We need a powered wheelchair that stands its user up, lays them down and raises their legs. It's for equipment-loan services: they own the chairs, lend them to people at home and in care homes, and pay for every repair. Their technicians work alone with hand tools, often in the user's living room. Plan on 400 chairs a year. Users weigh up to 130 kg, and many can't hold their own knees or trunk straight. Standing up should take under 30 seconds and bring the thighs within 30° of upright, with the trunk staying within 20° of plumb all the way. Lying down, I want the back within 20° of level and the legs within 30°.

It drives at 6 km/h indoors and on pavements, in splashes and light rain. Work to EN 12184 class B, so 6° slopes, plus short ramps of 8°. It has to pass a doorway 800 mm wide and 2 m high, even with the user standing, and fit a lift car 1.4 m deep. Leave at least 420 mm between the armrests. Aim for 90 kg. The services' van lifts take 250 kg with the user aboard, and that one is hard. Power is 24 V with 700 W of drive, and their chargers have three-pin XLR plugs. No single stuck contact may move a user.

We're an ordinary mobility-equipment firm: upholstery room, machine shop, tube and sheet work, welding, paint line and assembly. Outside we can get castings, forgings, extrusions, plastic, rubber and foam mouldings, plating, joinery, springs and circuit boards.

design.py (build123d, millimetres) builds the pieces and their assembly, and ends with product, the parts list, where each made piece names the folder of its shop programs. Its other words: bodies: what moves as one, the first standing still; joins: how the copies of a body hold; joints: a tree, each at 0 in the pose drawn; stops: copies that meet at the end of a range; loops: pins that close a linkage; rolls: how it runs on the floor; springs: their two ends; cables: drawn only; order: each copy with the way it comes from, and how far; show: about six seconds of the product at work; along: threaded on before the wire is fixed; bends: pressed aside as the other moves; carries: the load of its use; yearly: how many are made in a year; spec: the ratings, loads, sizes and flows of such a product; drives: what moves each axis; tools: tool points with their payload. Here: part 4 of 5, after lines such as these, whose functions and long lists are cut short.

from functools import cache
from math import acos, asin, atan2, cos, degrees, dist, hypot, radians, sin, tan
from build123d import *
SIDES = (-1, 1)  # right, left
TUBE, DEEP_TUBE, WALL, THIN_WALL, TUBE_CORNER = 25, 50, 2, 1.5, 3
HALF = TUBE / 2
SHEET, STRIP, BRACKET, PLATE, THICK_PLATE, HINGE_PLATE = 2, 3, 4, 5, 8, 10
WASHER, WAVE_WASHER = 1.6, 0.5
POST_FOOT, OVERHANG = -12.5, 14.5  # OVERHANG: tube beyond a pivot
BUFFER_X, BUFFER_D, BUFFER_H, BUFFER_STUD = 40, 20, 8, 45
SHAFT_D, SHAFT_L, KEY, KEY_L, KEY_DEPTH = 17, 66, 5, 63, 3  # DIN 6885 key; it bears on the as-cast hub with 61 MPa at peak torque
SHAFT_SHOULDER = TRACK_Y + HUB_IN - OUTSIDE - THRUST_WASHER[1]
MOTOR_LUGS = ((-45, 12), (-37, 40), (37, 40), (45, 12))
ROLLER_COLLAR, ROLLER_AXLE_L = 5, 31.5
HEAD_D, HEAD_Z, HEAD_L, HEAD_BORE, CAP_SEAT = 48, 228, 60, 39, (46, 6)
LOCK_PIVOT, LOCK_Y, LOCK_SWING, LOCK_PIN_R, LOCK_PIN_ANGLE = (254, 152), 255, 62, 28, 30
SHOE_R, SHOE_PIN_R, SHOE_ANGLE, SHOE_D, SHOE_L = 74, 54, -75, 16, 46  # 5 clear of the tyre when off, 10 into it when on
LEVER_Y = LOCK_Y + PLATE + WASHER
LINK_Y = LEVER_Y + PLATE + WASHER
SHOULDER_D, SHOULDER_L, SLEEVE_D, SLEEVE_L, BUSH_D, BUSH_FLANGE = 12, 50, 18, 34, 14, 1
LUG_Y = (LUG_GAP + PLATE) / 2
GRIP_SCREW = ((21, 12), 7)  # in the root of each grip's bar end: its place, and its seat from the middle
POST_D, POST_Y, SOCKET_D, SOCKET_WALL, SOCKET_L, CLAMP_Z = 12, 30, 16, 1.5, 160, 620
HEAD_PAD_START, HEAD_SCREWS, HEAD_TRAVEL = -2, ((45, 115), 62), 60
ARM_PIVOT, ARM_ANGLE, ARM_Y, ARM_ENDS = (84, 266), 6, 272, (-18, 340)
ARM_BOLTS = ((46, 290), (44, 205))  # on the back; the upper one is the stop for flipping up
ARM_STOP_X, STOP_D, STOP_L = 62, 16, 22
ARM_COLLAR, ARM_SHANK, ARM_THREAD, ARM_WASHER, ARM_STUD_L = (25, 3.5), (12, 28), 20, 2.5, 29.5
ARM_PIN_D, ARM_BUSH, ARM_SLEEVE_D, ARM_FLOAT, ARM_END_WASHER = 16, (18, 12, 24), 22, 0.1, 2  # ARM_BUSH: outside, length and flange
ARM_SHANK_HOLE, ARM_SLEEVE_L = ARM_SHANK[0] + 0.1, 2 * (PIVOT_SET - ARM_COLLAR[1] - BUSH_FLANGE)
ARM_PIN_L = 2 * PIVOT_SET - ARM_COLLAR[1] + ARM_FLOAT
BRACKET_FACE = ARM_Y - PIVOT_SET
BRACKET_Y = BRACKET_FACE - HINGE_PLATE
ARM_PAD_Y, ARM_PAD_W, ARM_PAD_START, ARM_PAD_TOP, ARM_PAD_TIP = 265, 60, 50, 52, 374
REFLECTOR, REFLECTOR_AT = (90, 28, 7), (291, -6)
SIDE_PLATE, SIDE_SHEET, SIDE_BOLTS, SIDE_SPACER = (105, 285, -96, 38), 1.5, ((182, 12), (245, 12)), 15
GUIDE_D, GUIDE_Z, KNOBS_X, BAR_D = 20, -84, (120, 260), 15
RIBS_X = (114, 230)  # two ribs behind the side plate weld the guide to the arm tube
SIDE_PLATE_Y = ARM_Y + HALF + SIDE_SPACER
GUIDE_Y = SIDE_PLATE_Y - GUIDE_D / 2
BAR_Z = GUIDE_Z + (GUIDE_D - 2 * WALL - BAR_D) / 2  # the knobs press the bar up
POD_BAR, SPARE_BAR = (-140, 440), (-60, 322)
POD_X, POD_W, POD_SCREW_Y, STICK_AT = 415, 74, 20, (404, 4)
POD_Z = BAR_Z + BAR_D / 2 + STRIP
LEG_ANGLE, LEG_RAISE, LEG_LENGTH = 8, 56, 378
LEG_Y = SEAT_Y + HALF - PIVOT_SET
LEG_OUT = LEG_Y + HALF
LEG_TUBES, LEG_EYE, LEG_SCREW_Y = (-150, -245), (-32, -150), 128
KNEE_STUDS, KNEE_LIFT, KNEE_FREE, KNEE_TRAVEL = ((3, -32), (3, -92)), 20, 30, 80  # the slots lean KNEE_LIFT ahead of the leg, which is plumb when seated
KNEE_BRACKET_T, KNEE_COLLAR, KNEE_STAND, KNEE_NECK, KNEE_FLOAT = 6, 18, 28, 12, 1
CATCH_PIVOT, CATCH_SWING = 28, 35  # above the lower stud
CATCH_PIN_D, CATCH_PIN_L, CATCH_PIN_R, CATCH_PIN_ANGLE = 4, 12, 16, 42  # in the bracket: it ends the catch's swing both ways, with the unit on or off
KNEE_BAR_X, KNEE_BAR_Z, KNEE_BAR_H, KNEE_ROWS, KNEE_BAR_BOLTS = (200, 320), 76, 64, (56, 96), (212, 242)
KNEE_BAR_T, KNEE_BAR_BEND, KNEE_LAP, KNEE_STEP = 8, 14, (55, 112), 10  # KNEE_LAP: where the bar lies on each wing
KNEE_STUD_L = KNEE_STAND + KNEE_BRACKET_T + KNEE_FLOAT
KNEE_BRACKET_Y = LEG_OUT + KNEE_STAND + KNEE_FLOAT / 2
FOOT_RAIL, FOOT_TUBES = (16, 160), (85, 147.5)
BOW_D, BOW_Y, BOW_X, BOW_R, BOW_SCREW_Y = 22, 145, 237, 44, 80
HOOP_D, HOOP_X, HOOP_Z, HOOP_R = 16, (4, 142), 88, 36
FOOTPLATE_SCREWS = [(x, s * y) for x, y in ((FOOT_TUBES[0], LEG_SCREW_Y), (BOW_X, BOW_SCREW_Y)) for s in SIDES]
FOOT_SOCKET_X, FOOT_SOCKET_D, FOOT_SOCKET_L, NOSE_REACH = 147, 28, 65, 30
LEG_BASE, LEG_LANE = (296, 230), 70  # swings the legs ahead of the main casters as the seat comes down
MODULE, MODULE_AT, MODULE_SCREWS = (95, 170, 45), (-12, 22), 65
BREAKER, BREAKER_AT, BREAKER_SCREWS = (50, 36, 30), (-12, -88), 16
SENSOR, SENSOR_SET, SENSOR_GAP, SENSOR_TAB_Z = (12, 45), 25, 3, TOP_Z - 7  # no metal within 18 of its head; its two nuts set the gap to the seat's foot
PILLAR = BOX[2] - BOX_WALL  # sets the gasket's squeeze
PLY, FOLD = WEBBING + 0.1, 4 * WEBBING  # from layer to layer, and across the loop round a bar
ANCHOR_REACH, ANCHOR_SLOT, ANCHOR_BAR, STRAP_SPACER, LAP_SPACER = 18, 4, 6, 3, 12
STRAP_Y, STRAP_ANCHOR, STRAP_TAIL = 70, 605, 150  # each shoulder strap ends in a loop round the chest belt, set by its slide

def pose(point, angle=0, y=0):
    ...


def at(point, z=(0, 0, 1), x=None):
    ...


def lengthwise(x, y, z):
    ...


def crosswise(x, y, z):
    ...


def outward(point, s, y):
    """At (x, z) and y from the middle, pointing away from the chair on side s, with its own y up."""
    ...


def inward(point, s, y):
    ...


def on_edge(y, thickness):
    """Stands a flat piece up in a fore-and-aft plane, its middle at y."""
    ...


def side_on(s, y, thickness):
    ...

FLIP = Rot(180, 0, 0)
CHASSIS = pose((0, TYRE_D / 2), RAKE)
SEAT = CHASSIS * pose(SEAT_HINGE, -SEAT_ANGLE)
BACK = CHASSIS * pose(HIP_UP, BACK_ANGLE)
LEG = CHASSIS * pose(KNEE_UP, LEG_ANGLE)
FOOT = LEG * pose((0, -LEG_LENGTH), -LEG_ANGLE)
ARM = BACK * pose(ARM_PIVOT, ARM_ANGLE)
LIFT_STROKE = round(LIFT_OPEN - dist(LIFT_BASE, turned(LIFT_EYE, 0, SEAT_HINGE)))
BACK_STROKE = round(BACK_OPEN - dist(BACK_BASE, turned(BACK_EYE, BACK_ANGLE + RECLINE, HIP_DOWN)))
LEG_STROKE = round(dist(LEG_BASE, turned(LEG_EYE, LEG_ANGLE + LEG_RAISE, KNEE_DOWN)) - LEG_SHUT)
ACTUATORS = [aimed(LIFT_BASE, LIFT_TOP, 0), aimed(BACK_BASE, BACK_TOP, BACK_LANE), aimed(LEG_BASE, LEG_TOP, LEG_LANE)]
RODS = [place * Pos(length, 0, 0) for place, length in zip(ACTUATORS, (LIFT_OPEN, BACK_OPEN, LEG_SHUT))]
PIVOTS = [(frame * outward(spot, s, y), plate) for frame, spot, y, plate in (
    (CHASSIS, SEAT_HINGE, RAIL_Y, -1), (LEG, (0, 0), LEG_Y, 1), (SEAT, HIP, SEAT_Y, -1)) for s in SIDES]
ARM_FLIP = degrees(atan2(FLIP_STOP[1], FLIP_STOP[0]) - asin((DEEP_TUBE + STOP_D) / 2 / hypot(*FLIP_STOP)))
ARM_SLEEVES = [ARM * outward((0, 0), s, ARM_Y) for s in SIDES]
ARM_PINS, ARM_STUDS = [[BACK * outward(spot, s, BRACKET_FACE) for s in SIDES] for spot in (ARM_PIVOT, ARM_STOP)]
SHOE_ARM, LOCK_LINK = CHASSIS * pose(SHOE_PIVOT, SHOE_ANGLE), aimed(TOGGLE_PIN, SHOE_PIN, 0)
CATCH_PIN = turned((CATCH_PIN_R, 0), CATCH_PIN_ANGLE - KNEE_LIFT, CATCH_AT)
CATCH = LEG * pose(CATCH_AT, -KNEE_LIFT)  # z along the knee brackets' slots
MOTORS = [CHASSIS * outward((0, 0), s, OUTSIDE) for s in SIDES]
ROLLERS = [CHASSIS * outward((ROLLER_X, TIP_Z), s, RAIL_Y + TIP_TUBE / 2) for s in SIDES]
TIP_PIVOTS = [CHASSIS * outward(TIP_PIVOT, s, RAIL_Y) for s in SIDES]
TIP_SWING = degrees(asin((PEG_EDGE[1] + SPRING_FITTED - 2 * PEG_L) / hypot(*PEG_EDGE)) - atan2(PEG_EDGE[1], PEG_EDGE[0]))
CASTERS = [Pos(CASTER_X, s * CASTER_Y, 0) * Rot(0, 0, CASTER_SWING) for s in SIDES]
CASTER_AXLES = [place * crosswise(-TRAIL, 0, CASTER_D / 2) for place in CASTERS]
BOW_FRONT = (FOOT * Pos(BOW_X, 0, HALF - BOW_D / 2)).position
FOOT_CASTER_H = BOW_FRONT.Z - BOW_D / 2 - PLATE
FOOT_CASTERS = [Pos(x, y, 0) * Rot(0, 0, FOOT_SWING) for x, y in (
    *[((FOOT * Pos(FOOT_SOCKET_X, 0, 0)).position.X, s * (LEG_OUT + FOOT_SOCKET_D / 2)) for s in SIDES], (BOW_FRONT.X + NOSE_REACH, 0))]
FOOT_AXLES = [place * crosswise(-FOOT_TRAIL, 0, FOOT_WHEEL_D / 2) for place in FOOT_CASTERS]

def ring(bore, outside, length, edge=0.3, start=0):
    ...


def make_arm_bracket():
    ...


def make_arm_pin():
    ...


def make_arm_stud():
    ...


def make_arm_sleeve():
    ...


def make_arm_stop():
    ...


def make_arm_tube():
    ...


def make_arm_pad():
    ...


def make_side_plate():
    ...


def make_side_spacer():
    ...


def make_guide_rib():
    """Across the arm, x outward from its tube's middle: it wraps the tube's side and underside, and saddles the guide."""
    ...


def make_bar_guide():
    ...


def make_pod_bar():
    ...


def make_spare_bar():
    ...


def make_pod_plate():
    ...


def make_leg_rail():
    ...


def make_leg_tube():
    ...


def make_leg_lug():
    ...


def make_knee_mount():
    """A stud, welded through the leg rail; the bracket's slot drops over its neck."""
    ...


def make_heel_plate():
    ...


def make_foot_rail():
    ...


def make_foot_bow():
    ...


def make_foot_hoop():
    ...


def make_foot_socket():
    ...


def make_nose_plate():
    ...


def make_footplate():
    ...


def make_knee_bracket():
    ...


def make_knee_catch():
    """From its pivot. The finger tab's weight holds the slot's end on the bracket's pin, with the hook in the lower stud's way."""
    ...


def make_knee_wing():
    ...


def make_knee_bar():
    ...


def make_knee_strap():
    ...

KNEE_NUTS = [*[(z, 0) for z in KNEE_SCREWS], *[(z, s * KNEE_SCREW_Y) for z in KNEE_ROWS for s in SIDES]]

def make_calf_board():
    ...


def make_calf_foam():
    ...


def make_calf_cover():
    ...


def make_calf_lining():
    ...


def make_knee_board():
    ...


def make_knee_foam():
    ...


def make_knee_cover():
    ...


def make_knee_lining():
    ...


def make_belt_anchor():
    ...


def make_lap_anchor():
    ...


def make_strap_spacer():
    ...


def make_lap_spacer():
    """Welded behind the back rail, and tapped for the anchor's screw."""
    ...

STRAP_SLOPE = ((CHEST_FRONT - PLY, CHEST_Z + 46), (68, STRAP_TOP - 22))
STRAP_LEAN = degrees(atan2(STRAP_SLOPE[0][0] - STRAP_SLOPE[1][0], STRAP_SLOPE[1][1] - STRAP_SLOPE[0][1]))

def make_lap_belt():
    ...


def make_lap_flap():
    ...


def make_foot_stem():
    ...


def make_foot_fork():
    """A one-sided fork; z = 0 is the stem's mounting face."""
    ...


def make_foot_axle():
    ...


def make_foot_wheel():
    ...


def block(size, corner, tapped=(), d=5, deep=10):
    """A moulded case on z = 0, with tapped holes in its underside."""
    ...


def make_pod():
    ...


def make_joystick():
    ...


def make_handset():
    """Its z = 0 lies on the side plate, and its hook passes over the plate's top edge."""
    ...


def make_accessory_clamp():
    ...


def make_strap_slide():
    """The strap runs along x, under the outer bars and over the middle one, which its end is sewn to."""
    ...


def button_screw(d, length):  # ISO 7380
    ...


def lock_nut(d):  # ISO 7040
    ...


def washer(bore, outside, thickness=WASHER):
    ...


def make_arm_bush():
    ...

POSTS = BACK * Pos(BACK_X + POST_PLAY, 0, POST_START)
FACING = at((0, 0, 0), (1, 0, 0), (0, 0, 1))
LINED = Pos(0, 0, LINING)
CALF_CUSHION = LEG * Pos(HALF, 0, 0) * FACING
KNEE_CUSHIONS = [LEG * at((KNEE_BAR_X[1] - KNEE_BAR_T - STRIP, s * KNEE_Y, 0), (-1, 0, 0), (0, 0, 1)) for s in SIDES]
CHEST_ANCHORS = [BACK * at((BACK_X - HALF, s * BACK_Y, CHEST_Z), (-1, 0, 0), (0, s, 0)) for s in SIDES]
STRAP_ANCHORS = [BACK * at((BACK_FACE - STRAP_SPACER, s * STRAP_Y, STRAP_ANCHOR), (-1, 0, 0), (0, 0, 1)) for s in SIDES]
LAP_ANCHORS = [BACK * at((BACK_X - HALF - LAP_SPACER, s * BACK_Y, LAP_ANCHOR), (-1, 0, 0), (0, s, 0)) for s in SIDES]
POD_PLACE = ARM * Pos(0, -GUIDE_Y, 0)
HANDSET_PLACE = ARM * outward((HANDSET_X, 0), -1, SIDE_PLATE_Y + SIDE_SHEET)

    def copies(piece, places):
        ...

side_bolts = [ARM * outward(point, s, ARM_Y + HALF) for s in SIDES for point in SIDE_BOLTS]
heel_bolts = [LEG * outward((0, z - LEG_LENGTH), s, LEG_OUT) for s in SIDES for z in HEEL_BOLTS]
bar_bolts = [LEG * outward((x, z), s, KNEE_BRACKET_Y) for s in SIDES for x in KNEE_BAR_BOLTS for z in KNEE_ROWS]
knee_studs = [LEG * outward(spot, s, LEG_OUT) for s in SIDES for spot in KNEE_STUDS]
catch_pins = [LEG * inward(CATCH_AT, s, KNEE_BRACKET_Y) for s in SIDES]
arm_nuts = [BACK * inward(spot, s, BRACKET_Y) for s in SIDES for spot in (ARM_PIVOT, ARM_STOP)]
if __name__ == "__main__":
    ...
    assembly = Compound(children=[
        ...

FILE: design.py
        *copies(make_strap_slide(), [BACK * pose(STRAP_SLOPE[0], STRAP_LEAN, s * STRAP_Y) * Pos(PLY / 2, 0, 50) * FACING for s in SIDES]),  # Strap slide
        BACK * make_lap_belt(),  # Lap belt-1
        BACK * make_lap_flap(),  # Lap flap-1
        *copies(make_belt_anchor(), CHEST_ANCHORS + STRAP_ANCHORS),  # Belt anchor
        *copies(make_strap_spacer(), [place * FLIP for place in STRAP_ANCHORS]),  # Strap spacer
        *copies(washer(6.4, 12), [place * Pos(0, 0, STRIP) for place in CHEST_ANCHORS + STRAP_ANCHORS]),  # Belt washer
        *copies(button_screw(6, 40), [place * Pos(0, 0, STRIP + WASHER) for place in CHEST_ANCHORS]),  # Chest screw
        *copies(button_screw(6, 16), [place * Pos(0, 0, STRIP + WASHER) for place in STRAP_ANCHORS]),  # Strap screw
        *copies(make_lap_anchor(), LAP_ANCHORS),  # Lap anchor
        *copies(make_lap_spacer(), [place * FLIP for place in LAP_ANCHORS]),  # Lap spacer
        *copies(washer(8.4, 16), [place * Pos(0, 0, STRIP) for place in LAP_ANCHORS]),  # Lap washer
        *copies(button_screw(8, 16), [place * Pos(0, 0, STRIP + WASHER) for place in LAP_ANCHORS]),  # Lap screw

        *copies(make_arm_bracket(), [BACK * side_on(s, BRACKET_Y, HINGE_PLATE) for s in SIDES]),  # Arm bracket
        *copies(make_arm_stop(), [BACK * outward(ARM_BOLTS[0], s, BRACKET_FACE) for s in SIDES]),  # Arm stop
        *copies(button_screw(8, 40), [BACK * outward(ARM_BOLTS[0], s, BRACKET_FACE + STOP_L) for s in SIDES]),  # Upper bracket screw
        *copies(button_screw(8, 20), [BACK * outward(ARM_BOLTS[1], s, BRACKET_FACE + WASHER) for s in SIDES]),  # Lower bracket screw
        *copies(washer(8.4, 16), [BACK * outward(ARM_BOLTS[1], s, BRACKET_FACE) for s in SIDES]),  # Bracket washer
        *copies(make_arm_pin(), ARM_PINS),  # Arm pin
        *copies(make_arm_stud(), ARM_STUDS),  # Arm stud
        *copies(washer(13, 24, ARM_WASHER), arm_nuts),  # Arm washer
        *copies(lock_nut(12), [place * Pos(0, 0, ARM_WASHER) for place in arm_nuts]),  # Arm nut
        *copies(make_arm_sleeve(), ARM_SLEEVES),  # Arm sleeve
        *copies(make_arm_bush(), [place * turn * Pos(0, 0, ARM_SLEEVE_L / 2) for place in ARM_SLEEVES for turn in (Pos(), FLIP)]),  # Arm bush
        *copies(washer(8.4, 24, ARM_END_WASHER), [place * Pos(0, 0, ARM_PIN_L) for place in ARM_PINS]),  # Arm end washer
        *copies(button_screw(8, 16), [place * Pos(0, 0, ARM_PIN_L + ARM_END_WASHER) for place in ARM_PINS]),  # Arm end screw
        *copies(make_arm_tube(), [ARM * lengthwise(ARM_ENDS[0], s * ARM_Y, 0) for s in SIDES]),  # Arm tube
        *copies(make_arm_pad(), [ARM * on_edge(s * ARM_PAD_Y, 0) for s in SIDES]),  # Arm pad
        *copies(block(REFLECTOR, 6), [ARM * Pos(0, s * ARM_Y, 0) * outward(REFLECTOR_AT, e, HALF) for s in SIDES for e in SIDES]),  # Reflector
        *copies(make_side_spacer(), side_bolts),  # Side spacer
        *copies(make_side_plate(), [ARM * side_on(s, SIDE_PLATE_Y, SIDE_SHEET) for s in SIDES]),  # Side plate
        *copies(button_screw(6, 50), [place * Pos(0, 0, SIDE_SPACER + SIDE_SHEET) for place in side_bolts]),  # Side bolt
        *copies(lock_nut(6), [place * FLIP * Pos(0, 0, TUBE) for place in side_bolts]),  # Side nut
        *copies(make_guide_rib(), [ARM * at((x - s * STRIP / 2, s * ARM_Y, 0), (s, 0, 0), (0, s, 0)) for s in SIDES for x in RIBS_X]),  # Guide rib
        *copies(make_bar_guide(), [ARM * lengthwise(SIDE_PLATE[0], s * GUIDE_Y, GUIDE_Z) * Rot(0, 0, 180) for s in SIDES]),  # Bar guide
        ARM * lengthwise(POD_BAR[0], -GUIDE_Y, BAR_Z) * make_pod_bar(),  # Pod bar-1
        ARM * lengthwise(SPARE_BAR[0], GUIDE_Y, BAR_Z) * make_spare_bar(),  # Spare bar-1
        ARM * lengthwise(SPARE_BAR[1] - 30, GUIDE_Y, BAR_Z) * make_accessory_clamp(),  # Accessory clamp-1
        POD_PLACE * Pos(POD_X, 0, POD_Z - STRIP) * make_pod_plate(),  # Pod plate-1
        POD_PLACE * make_pod(),  # Joystick pod-1
        POD_PLACE * pose(STICK_AT) * make_joystick(),  # Joystick-1
        *copies(button_screw(5, 10), [POD_PLACE * Pos(POD_X, s * POD_SCREW_Y, POD_Z - STRIP) * FLIP for s in SIDES]),  # Pod screw
        HANDSET_PLACE * make_handset(),  # Handset-1

        *copies(make_leg_rail(), [LEG * Pos(0, s * LEG_Y, -LEG_LENGTH - OVERHANG) for s in SIDES]),  # Leg rail
        *copies(make_leg_tube(), [*[LEG * crosswise(0, HALF - LEG_Y, z) for z in LEG_TUBES], *[FOOT * pose((x, 0), 90) * crosswise(0, HALF - LEG_Y, 0) for x in FOOT_TUBES]]),  # Leg tube
        *copies(make_leg_lug(), [LEG * pose(LEG_EYE, 0, LEG_LANE) * on_edge(s * LUG_Y, PLATE) for s in SIDES]),  # Leg lug
        *copies(make_knee_mount(), knee_studs),  # Knee mount
        CALF_CUSHION * LINED * make_calf_board(),  # Calf board-1
        CALF_CUSHION * LINED * make_calf_foam(),  # Calf foam-1
        CALF_CUSHION * LINED * make_calf_cover(),  # Calf cover-1
        CALF_CUSHION * make_calf_lining(),  # Calf lining-1
        *copies(make_heel_plate(), [FOOT * side_on(s, LEG_OUT, BRACKET) for s in SIDES]),  # Heel plate
        *copies(button_screw(8, 40), [place * Pos(0, 0, BRACKET) for place in heel_bolts]),  # Heel bolt
        *copies(lock_nut(8), [place * FLIP * Pos(0, 0, TUBE) for place in heel_bolts]),  # Heel nut
        *copies(make_foot_rail(), [FOOT * lengthwise(FOOT_RAIL[0], s * LEG_Y, 0) for s in SIDES]),  # Foot rail
        FOOT * Pos(0, 0, HALF - BOW_D / 2) * make_foot_bow(),  # Foot bow-1
        *copies(make_foot_hoop(), [FOOT * Pos(0, s * (LEG_OUT - HOOP_D / 2), 0) for s in SIDES]),  # Foot hoop
        *copies(make_foot_socket(), [place * Pos(0, 0, FOOT_CASTER_H) for place in FOOT_CASTERS[:2]]),  # Foot socket
        Pos(BOW_FRONT.X + NOSE_REACH, 0, FOOT_CASTER_H) * make_nose_plate(),  # Nose plate-1
        FOOT * Pos(0, 0, HALF) * make_footplate(),  # Footplate-1
        *copies(button_screw(6, 35), [FOOT * Pos(x, y, HALF + STRIP) for x, y in FOOTPLATE_SCREWS]),  # Footplate screw
        *copies(lock_nut(6), [FOOT * Pos(x, y, -HALF) * FLIP for x, y in FOOTPLATE_SCREWS]),  # Footplate nut
        *copies(make_foot_stem(), [place * Pos(0, 0, FOOT_CASTER_H) for place in FOOT_CASTERS]),  # Foot caster stem
        *copies(make_foot_fork(), [place * Pos(0, 0, FOOT_CASTER_H) for place in FOOT_CASTERS]),  # Foot caster fork
        *copies(make_foot_axle(), FOOT_AXLES),  # Foot caster axle
        *copies(make_foot_wheel(), FOOT_AXLES),  # Foot caster wheel
        FOOT_CASTERS[2] * Pos(0, 0, FOOT_CASTER_H + PLATE) * lock_nut(10),  # Nose nut-1

        *copies(make_knee_bracket(), [LEG * side_on(s, KNEE_BRACKET_Y, KNEE_BRACKET_T) for s in SIDES]),  # Knee bracket
        *copies(washer(8.4, 16), [place * Pos(0, 0, KNEE_STUD_L) for place in knee_studs]),  # Knee washer
        *copies(button_screw(8, 12), [place * Pos(0, 0, KNEE_STUD_L + WASHER) for place in knee_studs]),  # Knee screw
        *copies(make_knee_catch(), [CATCH * side_on(s, KNEE_BRACKET_Y - WASHER - STRIP, STRIP) for s in SIDES]),  # Knee catch
        *copies(washer(6.4, 12), catch_pins),  # Catch washer
        *copies(ring(2.4, CATCH_PIN_D, CATCH_PIN_L), [LEG * inward(CATCH_PIN, s, KNEE_BRACKET_Y + KNEE_BRACKET_T) for s in SIDES]),  # Catch pin
        *copies(button_screw(6, 20), [place * FLIP * Pos(0, 0, KNEE_BRACKET_T) for place in catch_pins]),  # Catch screw
        *copies(lock_nut(6), [place * Pos(0, 0, WASHER + STRIP + 0.3) for place in catch_pins]),  # Catch nut
        *copies(make_knee_wing(), [LEG * Pos(0, 0, KNEE_BAR_Z) * turn for turn in (FLIP, Pos())]),  # Knee wing
        LEG * lengthwise(KNEE_BAR_X[1], 0, KNEE_BAR_Z) * make_knee_bar(),  # Knee bar-1
        *copies(washer(6.4, 18), [place * Pos(0, 0, KNEE_BRACKET_T) for place in bar_bolts]),  # Bar washer
        *copies(button_screw(6, 25), [place * Pos(0, 0, KNEE_BRACKET_T + WASHER) for place in bar_bolts]),  # Bar bolt
        *copies(lock_nut(6), [place * FLIP * Pos(0, 0, KNEE_BAR_T) for place in bar_bolts]),  # Bar nut
        *copies(make_knee_strap(), [place * Pos(0, 0, -STRIP) for place in KNEE_CUSHIONS]),  # Knee strap
        *copies(make_knee_board(), [place * LINED for place in KNEE_CUSHIONS]),  # Knee board
        *copies(make_knee_foam(), [place * LINED for place in KNEE_CUSHIONS]),  # Knee foam
        *copies(make_knee_cover(), [place * LINED for place in KNEE_CUSHIONS]),  # Knee cover
        *copies(make_knee_lining(), KNEE_CUSHIONS),  # Knee lining
        *copies(button_screw(6, 30), [place * Pos(x, y, -STRIP - 2 * KNEE_BAR_T) * FLIP for place in KNEE_CUSHIONS for x, y in KNEE_NUTS[2:]]),  # Knee pad screw
    ])


# ---------------------------------------------------------------- the product

def n(piece, first=1, last=None):
    """The names of a piece's copies, first to last."""
    return [f"{piece}-{k}" for k in range(first, (last or first) + 1)]


def one(*pieces):
    return [f"{piece}-1" for piece in pieces]


def both(*pieces, each=1):
    return [copy for piece in pieces for copy in n(piece, 1, 2 * each)]


def on_side(k, *pieces, each=1):
    """The copies on the right (k = 0) or the left (1)."""
    return [copy for piece in pieces for copy in n(piece, k * each + 1, (k + 1) * each)]


def join(how, these, those):
    """Joins two lists of copies in step; the shorter list's copies each take an equal share of the longer."""
    count = max(len(these), len(those))
    return [[these[k * len(these) // count], those[k * len(those) // count], how] for k in range(count)]


def join_all(how, these, those):
    return [[a, b, how] for a in these for b in those]


def pivot_parts(first, last):
    return [copy for piece in ("Pivot screw", "Pivot shim", "End shim", "Pivot washer", "Pivot nut") for copy in n(piece, first, last)]


def point(place, *local):
    return tuple((place * Pos(*local)).position)


def way(place, *local):
    return tuple((place * Pos(*local)).position - place.position)


def put(copies, place, direction, travel=60):
    return {"put": copies, "from": way(place, *direction), "travel": travel}


def via(copies, place, *moves):
    """Several straight moves, from the copies' place outward."""
    return {"put": copies, "path": [way(place, *move) for move in moves]}


def from_sides(copies, travel=60, out=1):
    """The first half of the copies comes from the right, the rest from the left; out = -1: from the middle."""
    half = len(copies) // 2
    return [put(part, WORLD, (0, s * out, 0), travel) for s, part in zip(SIDES, (copies[:half], copies[half:]))]


def group(name, *steps):
    return {"group": name, "steps": list(steps)}


def made(material, finish, *pieces):
    return {piece: {"folder": piece.lower().replace(" ", "_"), "material": material, "finish": finish} for piece in pieces}


def standard(name, *pieces):
    return {piece: {"bought": name, **({"finish": ZINC} if name.startswith("ISO") else {})} for piece in pieces}


def unit(name, finish, material, grams, *threads):
    return {"bought": name, "finish": finish, "material": material, "grams": grams, **({"threads": list(threads)} if threads else {})}


def thread(d, start, end, male=False, fine=None):
    return {"male": male, "d": d, "pitch": fine or {3: 0.5, 4: 0.7, 5: 0.8, 6: 1, 8: 1.25, 10: 1.5, 12: 1.75}[d], "from": start, "to": end}


def tapped(d, depth, *spots, z=0):
    return [thread(d, (x, y, z), (x, y, z + depth)) for x, y in spots]


def hinge(name, on, moves, place, axis=(0, 0, 1), **more):
    return {"name": name, "type": "hinge", "on": on, "moves": moves, "at": point(place, 0, 0, 0), "axis": way(place, *axis), **more}


def cable(d, finish, *stations):
    """Stations are (body, place, point, direction), the last two in the place's own frame."""
    return {"d": d, "finish": finish, "through": [[body, point(place, *spot), way(place, *heading)] for body, place, spot, heading in stations]}


WORLD, HANDS = Pos(), ("right", "left")
UP, DOWN, AHEAD, BEHIND, LEFT, RIGHT = (0, 0, 1), (0, 0, -1), (1, 0, 0), (-1, 0, 0), (0, 1, 0), (0, -1, 0)
STEEL, BLACK, ZINC, CREAM = "structural steel S355", "#141416 paint", "zinc steel", "#e6dcc3 plastic"
GEARMOTOR = "wheelchair gear motor 24 V 350 W, 40:1, with electromagnetic brake"
# With a 130 kg user the lift asks 4500 N, the back 3800 N lying (5300 N if he lifts himself on the armrests) and the legs 700 N (2400 N with all his weight on the footplate).
# A wheel asks 31 N m on the rated slope of 6 degrees, and 39 N m for the length of a ramp of 8.
DRIVES = (("lift", "Lift", 6000, LIFT_STROKE, 2300), ("back", "Back", 6000, BACK_STROKE, 2300), ("leg", "Leg", 3000, LEG_STROKE, 1800))
FOOT_CASTER, POD = "swivel castor 76 mm, one-sided fork, M10 stem", "wheelchair joystick pod 24 V with display and XLR charging socket"
LATCH_UNIT, BUFFER_UNIT = "push-button buckle for 50 mm webbing, adjustable at both ends, 5 kN", "rubber buffer 20 x 8 with M6 x 45 stud"
CONNECTOR = "two-pole battery connector pair 120 A"
PADS = ("Seat", "Back", "Head", "Calf", "Knee")
EACH_PAD = (*[(pad, 1) for pad in PADS], ("Knee", 2))

pieces = {
    **made(STEEL, BLACK, "Top rail", "Low rail", "Upright", "Short post", "Caster arm", "Front post", "Cross tube", "Middle tube", "Bearer", "Lift beam", "Stub", "Lock arm",
           "Motor plate", "Lift lug", "Crank lug", "Pivot sleeve", "Head tube", "Lock plate", "Fork crown", "Fork cheek", "Caster stem", "Tip arm", "Lock lever", "Lock shoe",
           "Seat rail", "Seat tube", "Hinge plate", "Seat lug", "Seat foot", "Hip plate", "Hip tube", "Back rail", "Back tube", "Push handle", "Head socket",
           "Outrigger", "Arm mount", "Head post", "Head plate", "Arm tube", "Bar guide", "Pod bar", "Spare bar", "Pod plate",
           "Leg rail", "Leg tube", "Leg lug", "Knee mount", "Heel plate", "Foot rail", "Foot bow", "Foot hoop", "Foot socket", "Nose plate",
           "Knee catch", "Hanger", "Leg crank", "Sensor tab", "Crush tube", "Heel tube", "Roller axle", "Gusset", "Caster stub",
           "Tip cheek", "Tip bridge", "Tip sleeve", "Spring peg", "Lock link", "Shoe arm", "Belt anchor", "Lap anchor", "Lap spacer", "Spring bridge", "Arm sleeve", "Guide rib"),
    **made("spring steel", ZINC, "Tip spring"),
    **made("aluminium 5052-H32", BLACK, "Knee bar", "Knee wing", "Knee strap", "Side plate"),
    **made("steel DC01", BLACK, "Battery tray", "Shelf", "Plug plate", "Box base"),
    **made("ABS V0", "#141416 plastic", "Box cover"),
    **made("foam", "#2a2a2a foam", "Box gasket"),
    **made("free-cutting steel 11SMnPb30", ZINC, "Stem spacer", "Hub spacer", "Fork spacer", "Arm stop", "Side spacer", "Spring seat"),
    **made("steel C45", ZINC, "Clevis pin", "Arm pin", "Arm stud"),
    **made("aluminium A356", "aluminium", "Drive wheel"),
    **made("aluminium 6061-T6", BLACK, "Hub cap", "Arm bracket", "Knee bracket"),
    **made("aluminium 6061-T6", "#2a2a2c paint", "Footplate"),
    **made("PA6", "#7d7455 plastic", "Roller"),
    **made("plywood", "#1c1c1c paint", *[f"{pad} board" for pad in PADS]),
    **made("foam", "#2a2a2a foam", *[f"{pad} foam" for pad in PADS], "Arm pad"),
    **made("leather", "#262626 leather", *[f"{pad} cover" for pad in PADS]),
    **made("fabric", "#19191b fabric", "Chest belt", "Chest flap", "Shoulder strap", "Lap belt", "Lap flap", *[f"{pad} lining" for pad in PADS]),
    **made("FR4", "green", "Relay board"),
    # Nuts have nylon inserts or jam; screws in tapped holes and T-nuts go in with thread locker
    **standard("ISO4762 M8x30", "Preload screw"), **standard("ISO4762 M6x16", "Motor screw"), **standard("ISO4762 M4x20", "Socket screw"), **standard("ISO4762 M3x6", "Board screw"),
    **standard("ISO7380 M4x10", "Cover screw"), **standard("ISO7380 M5x10", "Unit screw", "Pod screw", "Grip screw"),
    **standard("ISO7380 M6x12", "Short screw"), **standard("ISO7380 M6x16", "Strap screw"), **standard("ISO7380 M6x20", "Stop screw", "Link screw", "Catch screw"),
    **standard("ISO7380 M6x25", "Bar bolt"), **standard("ISO7380 M6x30", "Knee pad screw"), **standard("ISO7380 M6x35", "Pad screw", "Footplate screw"),
    **standard("ISO7380 M6x40", "Chest screw"), **standard("ISO7380 M6x50", "Side bolt"),
    **standard("ISO7380 M8x12", "Knee screw", "Roller screw"), **standard("ISO7380 M8x20", "Lower bracket screw"), **standard("ISO7380 M8x25", "Lock bolt"),
    **standard("ISO7380 M8x40", "Upper bracket screw", "Heel bolt"), **standard("ISO7380 M8x16", "Arm end screw", "Lap screw"), **standard("ISO7380 M8x30", "Hub screw"),
    **standard("ISO7380 M8x80", "Caster axle"), **standard("GLAND M12", "Gland"), **standard("ISO4035 M12x1.5", "Gland nut"), **standard("ISO4035 M12x1", "Sensor nut"),
    **standard("ISO7040 M6", "Stop nut", "Side nut", "Footplate nut", "Bar nut", "Link nut", "Catch nut"), **standard("ISO7040 M8", "Axle nut", "Lock nut", "Heel nut"),
    **standard("ISO7040 M16", "Stem nut"), **standard("ISO7040 M12", "Arm nut"), **standard("ISO7089 M12", "Arm washer"), **standard("ISO7040 M10", "Nose nut", "Pivot nut"), **standard("ISO4035 M6", "Buffer nut"),
    **standard("ISO7089 M6", "Belt washer"), **standard("ISO7089 M8", "Roller washer", "Lap washer", "Knee washer", "Bracket washer"), **standard("ISO7089 M10", "Pivot washer"),
    **standard("NYLON M4", "Seal washer"), **standard("NYLON M6", "Link washer", "Catch washer"), **standard("NYLON M8", "Friction washer"),
    **standard("DIN137 M8", "Wave washer"), **standard("DIN6799 8", "Clip"), **standard("STANDOFF M3x8", "Standoff"), **standard("CLINCH M4", "Clinch nut"),
    **standard("BEARING 6004", "Stem bearing inner", "Stem bearing outer"), **standard("BEARING 608", "Wheel bearing inner", "Wheel bearing outer"),
    "Pivot screw": unit("shoulder screw ISO 7379 12 x 50, M10", ZINC, "steel", 68, thread(10, (0, 0, -SHOULDER_L), (0, 0, -SHOULDER_L - 16), True)),
    "Bush": unit("flanged bronze bush 12 x 14 x 11", "bronze", "bronze", 5),
    "Arm bush": unit("flanged bronze bush 16 x 18 x 12", "bronze", "bronze", 7),
    "Arm end washer": unit("large washer ISO 7093, 8.4 x 24 x 2", "blackened steel", "steel", 6),
    "Catch pin": unit("slotted spring pin ISO 8752 4 x 12", "steel", "steel", 0.8),
    "Key": unit("parallel key DIN 6885 A 5 x 5 x 63", "steel", "steel", 12),
    "Pivot shim": unit("pack of four shim rings DIN 988 12 x 18 x 0.5", "steel", "steel", 2.2),
    "End shim": unit("pack of three shim rings DIN 988 12 x 18 x 0.5", "steel", "steel", 1.7),
    **{piece: unit("hardened support washer DIN 988 S 17 x 24 x 1.5", "steel", "steel", 2.7) for piece in ("Thrust washer", "Stem washer")},
    "Bar washer": unit("large washer ISO 7093, 6.4 x 18 x 1.6", ZINC, "steel", 2.8),
    "Strap spacer": unit("thick washer 6.4 x 18 x 3", ZINC, "steel", 5),
    "Tee nut": unit("pronged T-nut M6", ZINC, "steel", 4, thread(6, (0, 0, 1), (0, 0, -8))),
    "Weld nut": unit("weld nut DIN 929 M6", BLACK, "steel", 3, *tapped(6, 5, (0, 0))),
    "Knob": unit("star knob 30 with M6 x 12 stud", "black plastic", "PA6", 14, thread(6, (0, 0, 0), (0, 0, -12), True)),
    "Pillar": unit("hexagon pillar M4 x 45, male and female", ZINC, "steel", 14, thread(4, (0, 0, 0), (0, 0, -8), True), *tapped(4, -10, (0, 0), z=PILLAR)),
    **{piece: unit(f"ribbed plug for {size} tube", "black plastic", "TPE", grams) for piece, size, grams in (
        ("Tube plug", "25 x 25 x 2", 3), ("Thin plug", "25 x 25 x 1.5", 3), ("Arm plug", "50 x 25 x 1.5", 6), ("Tip plug", "20 x 20 x 2", 2),
        ("Round plug", "15 x 2", 0.8), ("Bar plug", "15 x 2", 0.8), ("Post plug", "12 x 1.5", 0.5))},
    "Head cap": unit("rubber dust cap for 46 spigot", "black rubber", "rubber", 8),
    "Buffer": unit(BUFFER_UNIT, "black rubber", "rubber", 2),
    "Buffer stud": unit(BUFFER_UNIT, ZINC, "steel", 13, thread(6, (0, 0, -BUFFER_H), (0, 0, -BUFFER_H - BUFFER_STUD), True)),
    "Terminal boot": unit("insulating boot for M6 battery terminal", "black rubber", "rubber", 3),
    "Stud boot": unit("insulating boot for 8 mm stud", "black rubber", "rubber", 1),
    "Cable clip": unit("self-adhesive cable clip 19 x 19", "black plastic", "PA6", 1),
    "Valve": unit("rubber-covered valve of the inner tube", "black rubber", "rubber", 7),
    "Push grip": unit("handlebar grip for 22 tube, with bar end and its M5 insert", "#222222 plastic", "TPE", 85,
                      thread(5, *[(GRIP_SCREW[0][0], s * GRIP_SCREW[1], GRIP_SCREW[0][1]) for s in SIDES])),
    "Lock grip": unit("lever grip for 14 x 5 flat", "#222222 plastic", "TPE", 14),
    "Reflector": unit("self-adhesive amber reflector 90 x 28", "#e07a10 plastic", "acrylic", 16),
    "Buckle": unit("slide buckle for 50 mm webbing", "chrome", "steel", 22),
    "Latch": unit(LATCH_UNIT, "black plastic", "steel", 70),
    "Latch tongue": unit(LATCH_UNIT, "blackened steel", "steel", 30),
    "Strap slide": unit("three-bar slide for 50 mm webbing", "black plastic", "acetal", 9),
    "Cord loop": unit("hook-and-loop cable strap 25 mm", "#19191b fabric", "fabric", 2),
    "Accessory clamp": unit("accessory clamp for 15 tube", "black plastic", "PA6", 55),
    "Tyre": unit("tyre 2.75-10, 406 x 70, with inner tube", "black rubber", "rubber", 1300),
    "Caster hub": unit("castor wheel 190 x 50 for 608 bearings", "aluminium", "aluminium", 260),
    "Caster tyre": unit("castor wheel 190 x 50 for 608 bearings", "black rubber", "rubber", 480),
    "Foot caster stem": unit(FOOT_CASTER, ZINC, "steel", 40, thread(10, (0, 0, 0), (0, 0, 20), True)),
    "Foot caster fork": unit(FOOT_CASTER, BLACK, "aluminium", 48),
    "Foot caster axle": unit(FOOT_CASTER, ZINC, "steel", 22),
    "Foot caster wheel": unit(FOOT_CASTER, "#7d7455 plastic", "TPU", 95),
    "Gearmotor": unit(GEARMOTOR, "#8a8c8e paint", "aluminium", 4600, *tapped(6, -16, *MOTOR_LUGS)),
    "Drive shaft": unit(GEARMOTOR, "steel", "steel", 215, *tapped(8, -24, (0, 0), z=SHAFT_SHOULDER + SHAFT_L)),
    **{f"{name} {part}": unit(f"linear actuator 24 V, {newtons} N, {stroke} mm stroke, self-locking, with limit switches and an end-of-stroke contact"
                              + ", and a mid-stroke contact" * (name == "Back"), CREAM, "aluminium", weight)
       for _, name, newtons, stroke, grams in DRIVES for part, weight in (("actuator", grams - 350), ("rod", 350))},
    "Battery": unit("sealed lead-acid battery 12 V 40 Ah with carrying grips", "#b4b8a8 plastic", "ABS", 12000),
    "Battery strap": unit("cam-buckle strap 25 mm", "#19191b fabric", "fabric", 70),
    "Drive module": unit("wheelchair drive module 24 V, 2 x 50 A, with brake outputs", "#202020 paint", "aluminium", 750, *tapped(5, 10, *[(0, e * MODULE_SCREWS) for e in SIDES])),
    "Breaker": unit("circuit breaker and master switch 24 V 80 A", "black plastic", "PBT", 70, *tapped(5, 10, *[(e * BREAKER_SCREWS, 0) for e in SIDES])),
    "Battery plug": unit(CONNECTOR, "#b01c28 plastic", "PC", 35),
    "Battery socket": unit(CONNECTOR, "#b01c28 plastic", "PC", 35),
    "Seat sensor": unit("inductive proximity sensor M12 x 1, 24 V, 8 mm range", "chrome", "brass", 25, thread(SENSOR[0], (0, 0, 0), (0, 0, SENSOR[1]), True, 1)),
    "Joystick pod": unit(POD, "#262628 plastic", "ABS", 420, *tapped(5, 10, *[(POD_X, s * POD_SCREW_Y) for s in SIDES], z=POD_Z)),
    "Joystick": unit(POD, "black plastic", "ABS", 30),
    "Handset": unit("corded push-button handset 24 V with hook, two contacts a button and 13-core lead", "#55555a plastic", "ABS", 130),
}
for piece, threads in {
    "Lap spacer": tapped(8, LAP_SPACER, (0, 0)), "Spring bridge": tapped(8, THICK_PLATE, (0, 0)), "Arm mount": tapped(8, THICK_PLATE, *ARM_BOLTS),
}.items():
    pieces[piece]["threads"] = threads

bodies = {
    "chassis": [],
    "seat": [*both("Seat rail", "Hinge plate", "Seat lug", "Seat foot"), *n("Seat tube", 1, 3), *one("Seat board", "Seat foam", "Seat cover", "Seat lining", "Cord loop"), *n("Pivot sleeve", 5, 6), *n("Bush", 9, 12),
             *pivot_parts(1, 4), *n("Tee nut", 1, 4), *n("Pad screw", 1, 4), *n("Tube plug", 13, 14), *n("Round plug", 1, 4),
             *n("Crush tube", 1, 4), *n("Cable clip", 1, 2), "Clevis pin-4", "Clip-4"],
    "back": [*both("Hip plate", "Back rail", "Back tube", "Push handle", "Push grip", "Grip screw", "Head socket", "Outrigger", "Arm mount", "Shoulder strap", "Chest screw", "Strap screw",
                   "Lap washer", "Lap screw", "Arm bracket", "Upper bracket screw", "Lower bracket screw", "Bracket washer", "Arm stop", "Arm pin", "Arm stud", "Arm end washer", "Arm end screw"),
             *both("Belt anchor", "Belt washer", "Arm washer", "Arm nut", each=2), "Cable clip-6",
             *one("Hip tube", "Back board", "Back foam", "Back cover", "Chest belt", "Chest flap", "Lap belt", "Lap flap"), *n("Crank lug", 3, 4), *n("Crush tube", 5, 8),
             *pivot_parts(5, 6), *n("Pivot shim", 7, 8), *both("Buckle", "Strap slide", "Strap spacer", "Lap anchor", "Lap spacer"), *one("Back lining", "Latch", "Latch tongue"),
             *n("Tee nut", 5, 10), *n("Pad screw", 5, 6), *n("Weld nut", 5, 6), *n("Knob", 5, 6), *n("Tube plug", 9, 10), "Clevis pin-5", "Clip-5"],
    "headrest": [*both("Head post", "Post plug"), *one("Head plate", "Head board", "Head foam", "Head cover", "Head lining"), *n("Tee nut", 11, 14), *n("Short screw", 1, 4)],
    "legs": [*both("Leg rail", "Leg lug", "Heel plate", "Foot rail", "Foot hoop", "Foot socket"), *n("Crush tube", 9, 16),
             *both("Leg tube", "Heel tube", "Heel bolt", "Heel nut", "Footplate screw", "Footplate nut", "Knee mount", "Knee washer", "Knee screw", each=2),
             *one("Calf board", "Calf foam", "Calf cover", "Calf lining", "Foot bow", "Nose plate", "Footplate", "Nose nut"), *n("Pivot sleeve", 3, 4), *n("Bush", 5, 8),
             *n("Tee nut", 15, 18), *n("Pad screw", 7, 10), *n("Foot caster stem", 1, 3), *n("Tube plug", 11, 12), *n("Thin plug", 5, 8), "Clevis pin-6", "Clip-6"],
    "knee unit": [*both("Knee bracket", "Knee wing", "Knee strap", "Knee board", "Knee foam", "Knee cover", "Knee lining", "Catch screw", "Catch washer", "Catch nut", "Catch pin"), "Knee bar-1",
                  *both("Bar bolt", "Bar washer", "Bar nut", "Knee pad screw", each=4), *n("Tee nut", 19, 30), *n("Short screw", 5, 8)],
    "stick": ["Joystick-1"],
    **{f"{key} {part}": one(f"{name} {part}") for key, name, *_ in DRIVES for part in ("actuator", "rod")},
    **{f"foot fork {k}": [f"Foot caster fork-{k}", f"Foot caster axle-{k}"] for k in (1, 2, 3)},
    **{f"foot wheel {k}": n("Foot caster wheel", k) for k in (1, 2, 3)},
}
for k, hand in enumerate(HANDS):
    bodies |= {
        f"{hand} wheel": on_side(k, "Drive shaft", "Key", "Thrust washer", "Drive wheel", "Valve", "Tyre", "Hub cap", "Hub screw"),
        f"{hand} fork": [*on_side(k, "Fork crown", "Caster stem", "Stem spacer", "Stem washer", "Stem nut", "Hub spacer", "Caster axle", "Axle nut"),
                         *on_side(k, "Stem bearing inner", "Wheel bearing inner", "Fork spacer", "Fork cheek", each=2)],
        f"{hand} caster": [*on_side(k, "Caster hub", "Caster tyre"), *on_side(k, "Wheel bearing outer", each=2)],
        f"{hand} roller": on_side(k, "Roller"),
        f"{hand} tip arm": on_side(k, "Tip arm", "Tip sleeve", "Tip plug", "Spring peg", "Roller axle", "Roller washer", "Roller screw"),
        f"{hand} lock": [*on_side(k, "Lock lever", "Lock grip"), *on_side(2 * k, "Link screw", "Link washer", "Link nut")],
        f"{hand} link": on_side(k, "Lock link"),
        f"{hand} shoe": [*on_side(k, "Shoe arm", "Lock shoe"), *on_side(2 * k + 1, "Link screw", "Link washer", "Link nut")],
        f"{hand} catch": on_side(k, "Knee catch"),
        f"{hand} arm": [*on_side(k, "Arm tube", "Arm plug", "Arm pad", "Side plate", "Bar guide"), *on_side(k, "Reflector", "Side spacer", "Side bolt", "Side nut", "Weld nut", "Knob", each=2),
                        *on_side(k, "Arm sleeve"), *on_side(k, "Arm bush", "Guide rib", each=2), *n("Crush tube", 17 + 2 * k, 18 + 2 * k),
                        *([*one("Pod bar", "Pod plate", "Joystick pod", "Handset"), *both("Pod screw", "Bar plug"), "Cable clip-3", "Cable clip-5"], [*one("Spare bar", "Accessory clamp"), "Bar plug-3"])[k]],
    }

# Welds are MIG fillets; those round crush tubes are dressed flush
joins = [
    *[pair for these, those in (
        (n("Upright", 1, 2), both("Low rail")), (n("Upright", 3, 4), both("Low rail")), (n("Upright", 1, 2), both("Top rail")), (n("Upright", 3, 4), both("Top rail")),
        (both("Short post"), both("Low rail")), (both("Short post"), both("Caster arm")), (both("Caster arm"), both("Front post")), (both("Top rail"), both("Front post")),
        (n("Cross tube"), both("Low rail")), (n("Cross tube", 2), n("Upright", 1, 2)), (n("Cross tube", 3), both("Front post")),
        (n("Bearer"), both("Low rail")), (n("Bearer", 2), both("Low rail")), (n("Lift beam"), both("Low rail")), (n("Lift beam"), both("Short post")), (n("Lift beam"), both("Lift lug")),
        (n("Stub"), n("Front post")), (n("Short post", 3), ["Stub-1", "Cross tube-3"]), (n("Stub"), n("Crank lug", 1, 2)), (n("Middle tube"), both("Leg crank", "Hanger")),
        (both("Hanger"), both("Top rail")), (both("Hanger"), both("Lock arm")), (n("Plug plate"), n("Upright", 3)), (n("Sensor tab"), n("Top rail")),
        (both("Gusset"), both("Short post")), (both("Gusset"), both("Caster arm")), (n("Weld nut", 7, 8), both("Top rail")), (both("Caster stub"), both("Front post")),
        (n("Tip cheek", 1, 4), both("Upright")), (n("Tip cheek", 1, 4)[::2], n("Cross tube")), (n("Tip cheek", 1, 4)[1::2], both("Motor plate")),
        (both("Tip bridge"), n("Tip cheek", 1, 4)), (both("Spring bridge"), n("Tip cheek", 1, 4)),
        (both("Tip sleeve"), both("Tip arm")), (both("Spring peg"), both("Tip arm")), (both("Roller axle"), both("Tip arm")), (n("Heel tube", 1, 4), both("Leg rail")),
        (n("Crush tube", 1, 4), ["Seat tube-1", "Seat tube-3"]), (n("Crush tube", 5, 8), both("Back rail")[::-1] * 2),
        (n("Crush tube", 9, 20), [*n("Leg tube", 1, 3), "Foot bow-1", *both("Arm tube")]),
        (both("Lock arm"), both("Top rail")), (both("Lock arm"), both("Lock plate")), (both("Motor plate"), both("Low rail")), (both("Motor plate"), n("Upright", 1, 2)),
        (both("Head tube"), both("Caster stub")), (n("Battery tray"), both("Bearer")), (n("Shelf"), n("Cross tube", 2)), (n("Box base"), n("Caster arm")),
        (n("Pivot sleeve", 1, 6), both("Front post", "Leg rail", "Seat rail")), (both("Arm sleeve"), both("Arm tube")), (both("Caster stem"), both("Fork crown")),
        (n("Fork cheek", 1, 4), both("Fork crown")), (both("Lock shoe"), both("Shoe arm")),
        (both("Hinge plate"), both("Seat rail")), (both("Seat foot"), both("Seat rail")),
        (both("Hip plate"), both("Back rail")), (n("Hip tube"), [*both("Hip plate"), *n("Crank lug", 3, 4)]), (both("Push handle"), both("Back rail")), (both("Head socket"), n("Back tube", 2)),
        (both("Lap spacer"), both("Back rail")), (both("Outrigger"), both("Back rail")), (both("Outrigger"), both("Arm mount")), (both("Head post"), n("Head plate")),
        (n("Weld nut", 1, 4), both("Bar guide")), (n("Weld nut", 5, 6), both("Head socket")), (n("Pod plate"), n("Pod bar")),
        (n("Guide rib", 1, 4), both("Arm tube")), (n("Guide rib", 1, 4), both("Bar guide")),
        (both("Leg lug"), n("Leg tube")), (n("Knee mount", 1, 4), both("Leg rail")), (both("Heel plate"), both("Foot rail")), (both("Heel plate"), both("Foot hoop")),
        (both("Foot hoop"), both("Foot rail")), (both("Foot socket"), both("Foot rail")), (n("Foot bow"), ["Leg tube-4", "Nose plate-1"]),
    ) for pair in join("weld", these, those)],
    *join_all("weld", n("Seat tube", 1, 3), both("Seat rail")), *join_all("weld", n("Seat tube", 1, 2), both("Seat lug")), *join_all("weld", both("Back tube"), both("Back rail")),
    *join_all("weld", n("Leg tube", 1, 2), both("Leg rail")), *join_all("weld", n("Leg tube", 3, 4), both("Foot rail")),
    *join("press", n("Bush", 1, 12), n("Pivot sleeve", 1, 6)), *join("press", n("Arm bush", 1, 4), both("Arm sleeve")), *join("press", both("Catch pin"), both("Knee bracket")),
    *join("press", n("Stem bearing outer", 1, 4), both("Head tube")), *join("press", n("Wheel bearing outer", 1, 4), both("Caster hub")),
    *join("press", n("Tube plug", 1, 12), [*[copy for k in (0, 1) for copy in on_side(k, "Top rail", "Low rail", "Caster arm", "Front post")], *both("Back rail", "Foot rail")]),
    *join("press", n("Tube plug", 13, 17), [*both("Seat rail"), "Stub-1", *both("Low rail")]), *join("press", n("Thin plug", 1, 8), both("Bearer", "Leg rail")),
    *join("press", n("Round plug", 1, 4), both("Seat foot")), *join("press", both("Tip plug", "Arm plug", "Post plug"), both("Tip arm", "Arm tube", "Head post")),
    *join("press", n("Bar plug", 1, 3), one("Pod bar", "Pod bar", "Spare bar")),
    *join("press", both("Head cap", "Push grip", "Lock grip", "Valve", "Key"), both("Head tube", "Push handle", "Lock lever", "Drive wheel", "Drive shaft")),
    *join("press", both("Tyre"), both("Drive wheel")),  # levered over the flange, and seated by its air pressure
    *join("press", n("Terminal boot", 1, 4), both("Battery")), *join("press", both("Stud boot"), n("Breaker")),
    *join("press", [*n("Standoff", 1, 6), *n("Clinch nut", 1, 4)], n("Box base")), *join("clamp", n("Accessory clamp"), n("Spare bar")),
    *[pair for nuts, board in (((1, 4), "Seat board-1"), ((5, 10), "Back board-1"), ((11, 14), "Head board-1"), ((15, 18), "Calf board-1"), ((19, 24), "Knee board-1"), ((25, 30), "Knee board-2"))
      for pair in join("press", n("Tee nut", *nuts), [board])],  # held by prongs that aren't drawn
    *[[f"{pad} foam-{k}", f"{pad} {layer}-{k}", "glue"] for pad, k in EACH_PAD for layer in ("board", "cover")],
    *[[f"{pad} lining-{k}", f"{pad} cover-{k}", "sew"] for pad, k in EACH_PAD],  # the last side closes with a zip that isn't drawn
    *join("glue", both("Arm pad"), both("Arm tube")), *join("glue", n("Reflector", 1, 4), both("Arm tube")), *join("glue", n("Cable clip", 1, 6), one("Seat rail", "Seat rail", "Arm tube", "Middle tube", "Arm tube", "Arm bracket")),
    *join("tie", both("Shoulder strap"), n("Belt anchor", 3, 4)),  # taken round the bar and box-stitched; like loops hold the chest and lap belts captive on their anchors
    *join("clamp", one("Chest flap", "Chest belt"), one("Latch tongue", "Latch")), *join("sew", [*both("Strap slide"), "Cord loop-1"], [*both("Shoulder strap"), "Seat cover-1"]),
    *join("rests", both("Battery"), n("Battery tray")), *join("tie", n("Battery strap"), n("Battery tray")),  # the strap's cam buckle draws both batteries down
    *join("snap", n("Handset"), n("Side plate")),
]

STANDING, RUN = {"lift": 0, "back": 0, "leg": 0}, 500
SEATED, LYING = {**STANDING, "lift": -LIFT_STROKE}, {"lift": -LIFT_STROKE, "back": -BACK_STROKE, "leg": LEG_STROKE}
UNLATCHED, LATCHED = [{f"{hand} catch": angle for hand in HANDS} for angle in (CATCH_SWING, 0)]
KNEES_FREE = {**UNLATCHED, "knee unit": KNEE_TRAVEL}  # the leg frame has a fixed length, so the knee unit is lifted off before the legs are raised
joints = [
    hinge("seat hinge", "chassis", "seat", SEAT, LEFT), hinge("hip", "seat", "back", BACK, LEFT), hinge("knee", "seat", "legs", LEG, LEFT),
    *[hinge(f"{key} base", "chassis", f"{key} actuator", place, LEFT) for (key, *_), place in zip(DRIVES, ACTUATORS)],
    # The relay board lets the back and legs move out only with the seat down, and the seat rise only with both at home
    *[{"name": key, "type": "slide", "on": f"{key} actuator", "moves": f"{key} rod", "at": point(place, 0, 0, 0), "axis": way(place, *AHEAD), "range": travel, **more}
      for (key, *_), place, travel, more in zip(DRIVES, RODS, ([-LIFT_STROKE, 0], [-BACK_STROKE, 0], [0, LEG_STROKE]), ({}, *[{"after": {"lift": -LIFT_STROKE}}] * 2))],
    {"name": "headrest", "type": "slide", "on": "back", "moves": "headrest", "at": point(POSTS, 0, POST_Y, 60), "axis": way(BACK, *UP), "range": [0, HEAD_TRAVEL],
     "comes_out": True, "holds_by": ["Knob-5", "Head post-1"]},
    {"name": "knee unit", "type": "slide", "on": "legs", "moves": "knee unit", "at": point(CATCH, 0, 0, 0), "axis": way(CATCH, *UP), "range": [0, KNEE_TRAVEL],
     "comes_out": True, "after": {"lift": -LIFT_STROKE, **UNLATCHED}},
    {"name": "stick", "type": "ball", "on": "right arm", "moves": "stick", "at": point(POD_PLACE * pose(STICK_AT), 0, 0, 0), "axis": way(ARM, *UP), "range": [-14, 14], "holds_by": "hand"},  # a spring in the pod centres it
    *[joint for k, (place, axle) in enumerate(zip(FOOT_CASTERS, FOOT_AXLES), 1) for joint in (
        hinge(f"foot swivel {k}", "legs", f"foot fork {k}", place * Pos(0, 0, FOOT_CASTER_H - 10)), hinge(f"foot wheel {k}", f"foot fork {k}", f"foot wheel {k}", axle))],
]
stops = [{"joint": key, "at": end, "between": one(f"{name} rod", f"{name} actuator")} for key, name, _, stroke, _ in DRIVES for end in (0, stroke if key == "leg" else -stroke)]
stops += [{"joint": "knee unit", "at": 0, "between": one("Knee bracket", "Knee mount")}]
loops = [{"between": [f"{key} rod", body], "at": point(place, 0, 0, 0), "axis": LEFT} for (key, *_), body, place in zip(DRIVES, ("seat", "back", "legs"), RODS)]
for k, (s, hand) in enumerate(zip(SIDES, HANDS)):
    joints += [
        hinge(f"{hand} wheel", "chassis", f"{hand} wheel", MOTORS[k], (0, 0, s)),
        hinge(f"{hand} swivel", "chassis", f"{hand} fork", CASTERS[k] * Pos(0, 0, HEAD_Z + HEAD_L / 2)),
        hinge(f"{hand} caster", f"{hand} fork", f"{hand} caster", CASTER_AXLES[k]),
        hinge(f"{hand} tip arm", "chassis", f"{hand} tip arm", TIP_PIVOTS[k], (0, 0, s), range=[0, TIP_SWING]),
        hinge(f"{hand} roller", f"{hand} tip arm", f"{hand} roller", ROLLERS[k] * Pos(0, 0, ROLLER_AXLE_L / 2)),
        hinge(f"{hand} lock", "chassis", f"{hand} lock", CHASSIS * pose(LOCK_PIVOT, 0, s * (LEVER_Y + PLATE / 2)), LEFT, range=[0, LOCK_SWING], holds_by=[f"Wave washer-{2 * k + 1}", f"Lock lever-{k + 1}"]),
        hinge(f"{hand} link", f"{hand} lock", f"{hand} link", LOCK_LINK * Pos(0, s * (LINK_Y + BRACKET / 2), 0), LEFT),
        hinge(f"{hand} shoe", "chassis", f"{hand} shoe", SHOE_ARM * Pos(0, s * (LEVER_Y + PLATE / 2), 0), LEFT),
        hinge(f"{hand} catch", "knee unit", f"{hand} catch", CATCH * Pos(0, s * (KNEE_BRACKET_Y - WASHER - STRIP / 2), 0), RIGHT, range=[0, CATCH_SWING], holds_by="hand"),
        hinge(f"{hand} arm", "back", f"{hand} arm", ARM * Pos(0, s * ARM_Y, 0), RIGHT, range=[0, ARM_FLIP], holds_by="hand"),
    ]
    loops += [{"between": [f"{hand} link", f"{hand} shoe"], "at": point(SHOE_ARM, SHOE_PIN_R, s * (LINK_Y + BRACKET / 2), 0), "axis": LEFT}]
    stops += [{"joint": f"{hand} tip arm", "at": 0, "between": on_side(k, "Tip arm", "Tip bridge")},
              {"joint": f"{hand} tip arm", "at": TIP_SWING, "between": on_side(k, "Spring peg", "Spring seat")},
              *[{"joint": f"{hand} catch", "at": end, "between": on_side(k, "Knee catch", "Catch pin")} for end in (0, CATCH_SWING)],
              *[{"joint": f"{hand} lock", "at": end, "between": on_side(k, "Lock lever", "Stop screw")} for end in (0, LOCK_SWING)],
              *[{"joint": f"{hand} arm", "at": end, "between": on_side(k, "Arm tube", stop)} for end, stop in ((0, "Arm stud"), (ARM_FLIP, "Arm stop"))]]


def pad_steps(pad, place, nuts, k=1):
    return group(f"{pad} pad {k}", {"put": n(f"{pad} board", k)}, put(n("Tee nut", *nuts), place, UP, 20), put(n(f"{pad} foam", k), place, UP), put(n(f"{pad} cover", k), place, UP, 160),
                 put(n(f"{pad} lining", k), place, DOWN))


def bush_steps(first, last):
    return [put(n("Bush", 2 * k - e), PIVOTS[k - 1][0], (0, 0, 2 * e - 1), 20) for k in range(first, last + 1) for e in (1, 0)]


def plug_steps(piece, places, first, last):
    return [put(n(piece, k), places[k - 1], UP, 15) for k in range(first, last + 1)]


def pivot_steps(first, last):
    """The shims fill the gap that is left beside the plate; the rest of them go on the sleeve's other end."""
    steps = []
    for k in range(first, last + 1):
        place, plate = PIVOTS[k - 1]
        way_in = [way(place, 0, 0, -22), *[way(LEG, *move) for move in ((0, 0, 28), (200, 0, 0)) if k in (3, 4)]]  # at the knee, over the calf pad
        inner = lambda piece, copy=k: {"put": n(piece, copy), "path": way_in}
        screw = put(n("Pivot screw", k), place, UP, 70)
        steps += [put(n("Pivot shim", k), place, LEFT if k < 5 else RIGHT, 20), *([screw, inner("End shim")] if plate > 0 else [put(n("End shim", k), place, UP, 22), screw]),
                  *([inner("Pivot shim", k + 2)] if k > 4 else []), inner("Pivot washer"), inner("Pivot nut")]  # a further pack makes up for the thinner hip plate
    return steps


def belt_steps(webbing, anchor_copy, direction, *threaded_on):
    """Sewn to its anchor on the bench, then laid on the back."""
    return [group(webbing, {"put": [anchor_copy, *threaded_on]}, {"put": [webbing], "in_place": "threaded"}), put([f"@{webbing}"], BACK, direction, 420)]


order = [
    # The chassis is welded in its jig
    {"put": both("Low rail")}, put([*n("Cross tube"), *n("Lift beam")], CHASSIS, UP), put([*n("Upright", 1, 4), *both("Short post", "Bearer")], CHASSIS, UP),
    put(n("Battery tray"), CHASSIS, UP, 300), put(both("Lift lug"), CHASSIS, AHEAD),
    put(n("Plug plate"), CHASSIS, UP, 120), put(n("Cross tube", 2), CHASSIS, BEHIND), put(n("Shelf"), CHASSIS, BEHIND, 150), put(both("Caster arm", "Top rail"), CHASSIS, UP),
    group("middle tube", {"put": n("Middle tube")}, put(n("Leg crank", 1), WORLD, LEFT, 200), put(n("Leg crank", 2), WORLD, LEFT, 200), *from_sides(both("Hanger"))),
    put(["@middle tube", "Sensor tab-1"], CHASSIS, UP, 150), put(n("Weld nut", 7, 8), CHASSIS, DOWN, 20), *from_sides(both("Gusset")),
    put(both("Front post"), CHASSIS, AHEAD), put([*n("Cross tube", 3), *n("Stub")], CHASSIS, AHEAD), put(n("Crank lug", 2), WORLD, LEFT, 90), put(n("Crank lug", 1), WORLD, LEFT, 90),
    put(n("Short post", 3), CHASSIS, AHEAD), *from_sides(both("Lock arm")), *from_sides(both("Lock plate")), *from_sides(both("Motor plate")),
    *from_sides(both("Caster stub")), *from_sides(both("Head tube")),
    *[group(f"{hand} tip bracket", {"put": on_side(k, "Tip bridge", "Spring bridge")},
            *from_sides(on_side(k, "Tip cheek", each=2)[::s])) for k, (s, hand) in enumerate(zip(SIDES, HANDS))],
    put([f"@{hand} tip bracket" for hand in HANDS], CHASSIS, BEHIND),
    *from_sides(both("Pivot sleeve")), put(n("Box base"), WORLD, RIGHT),
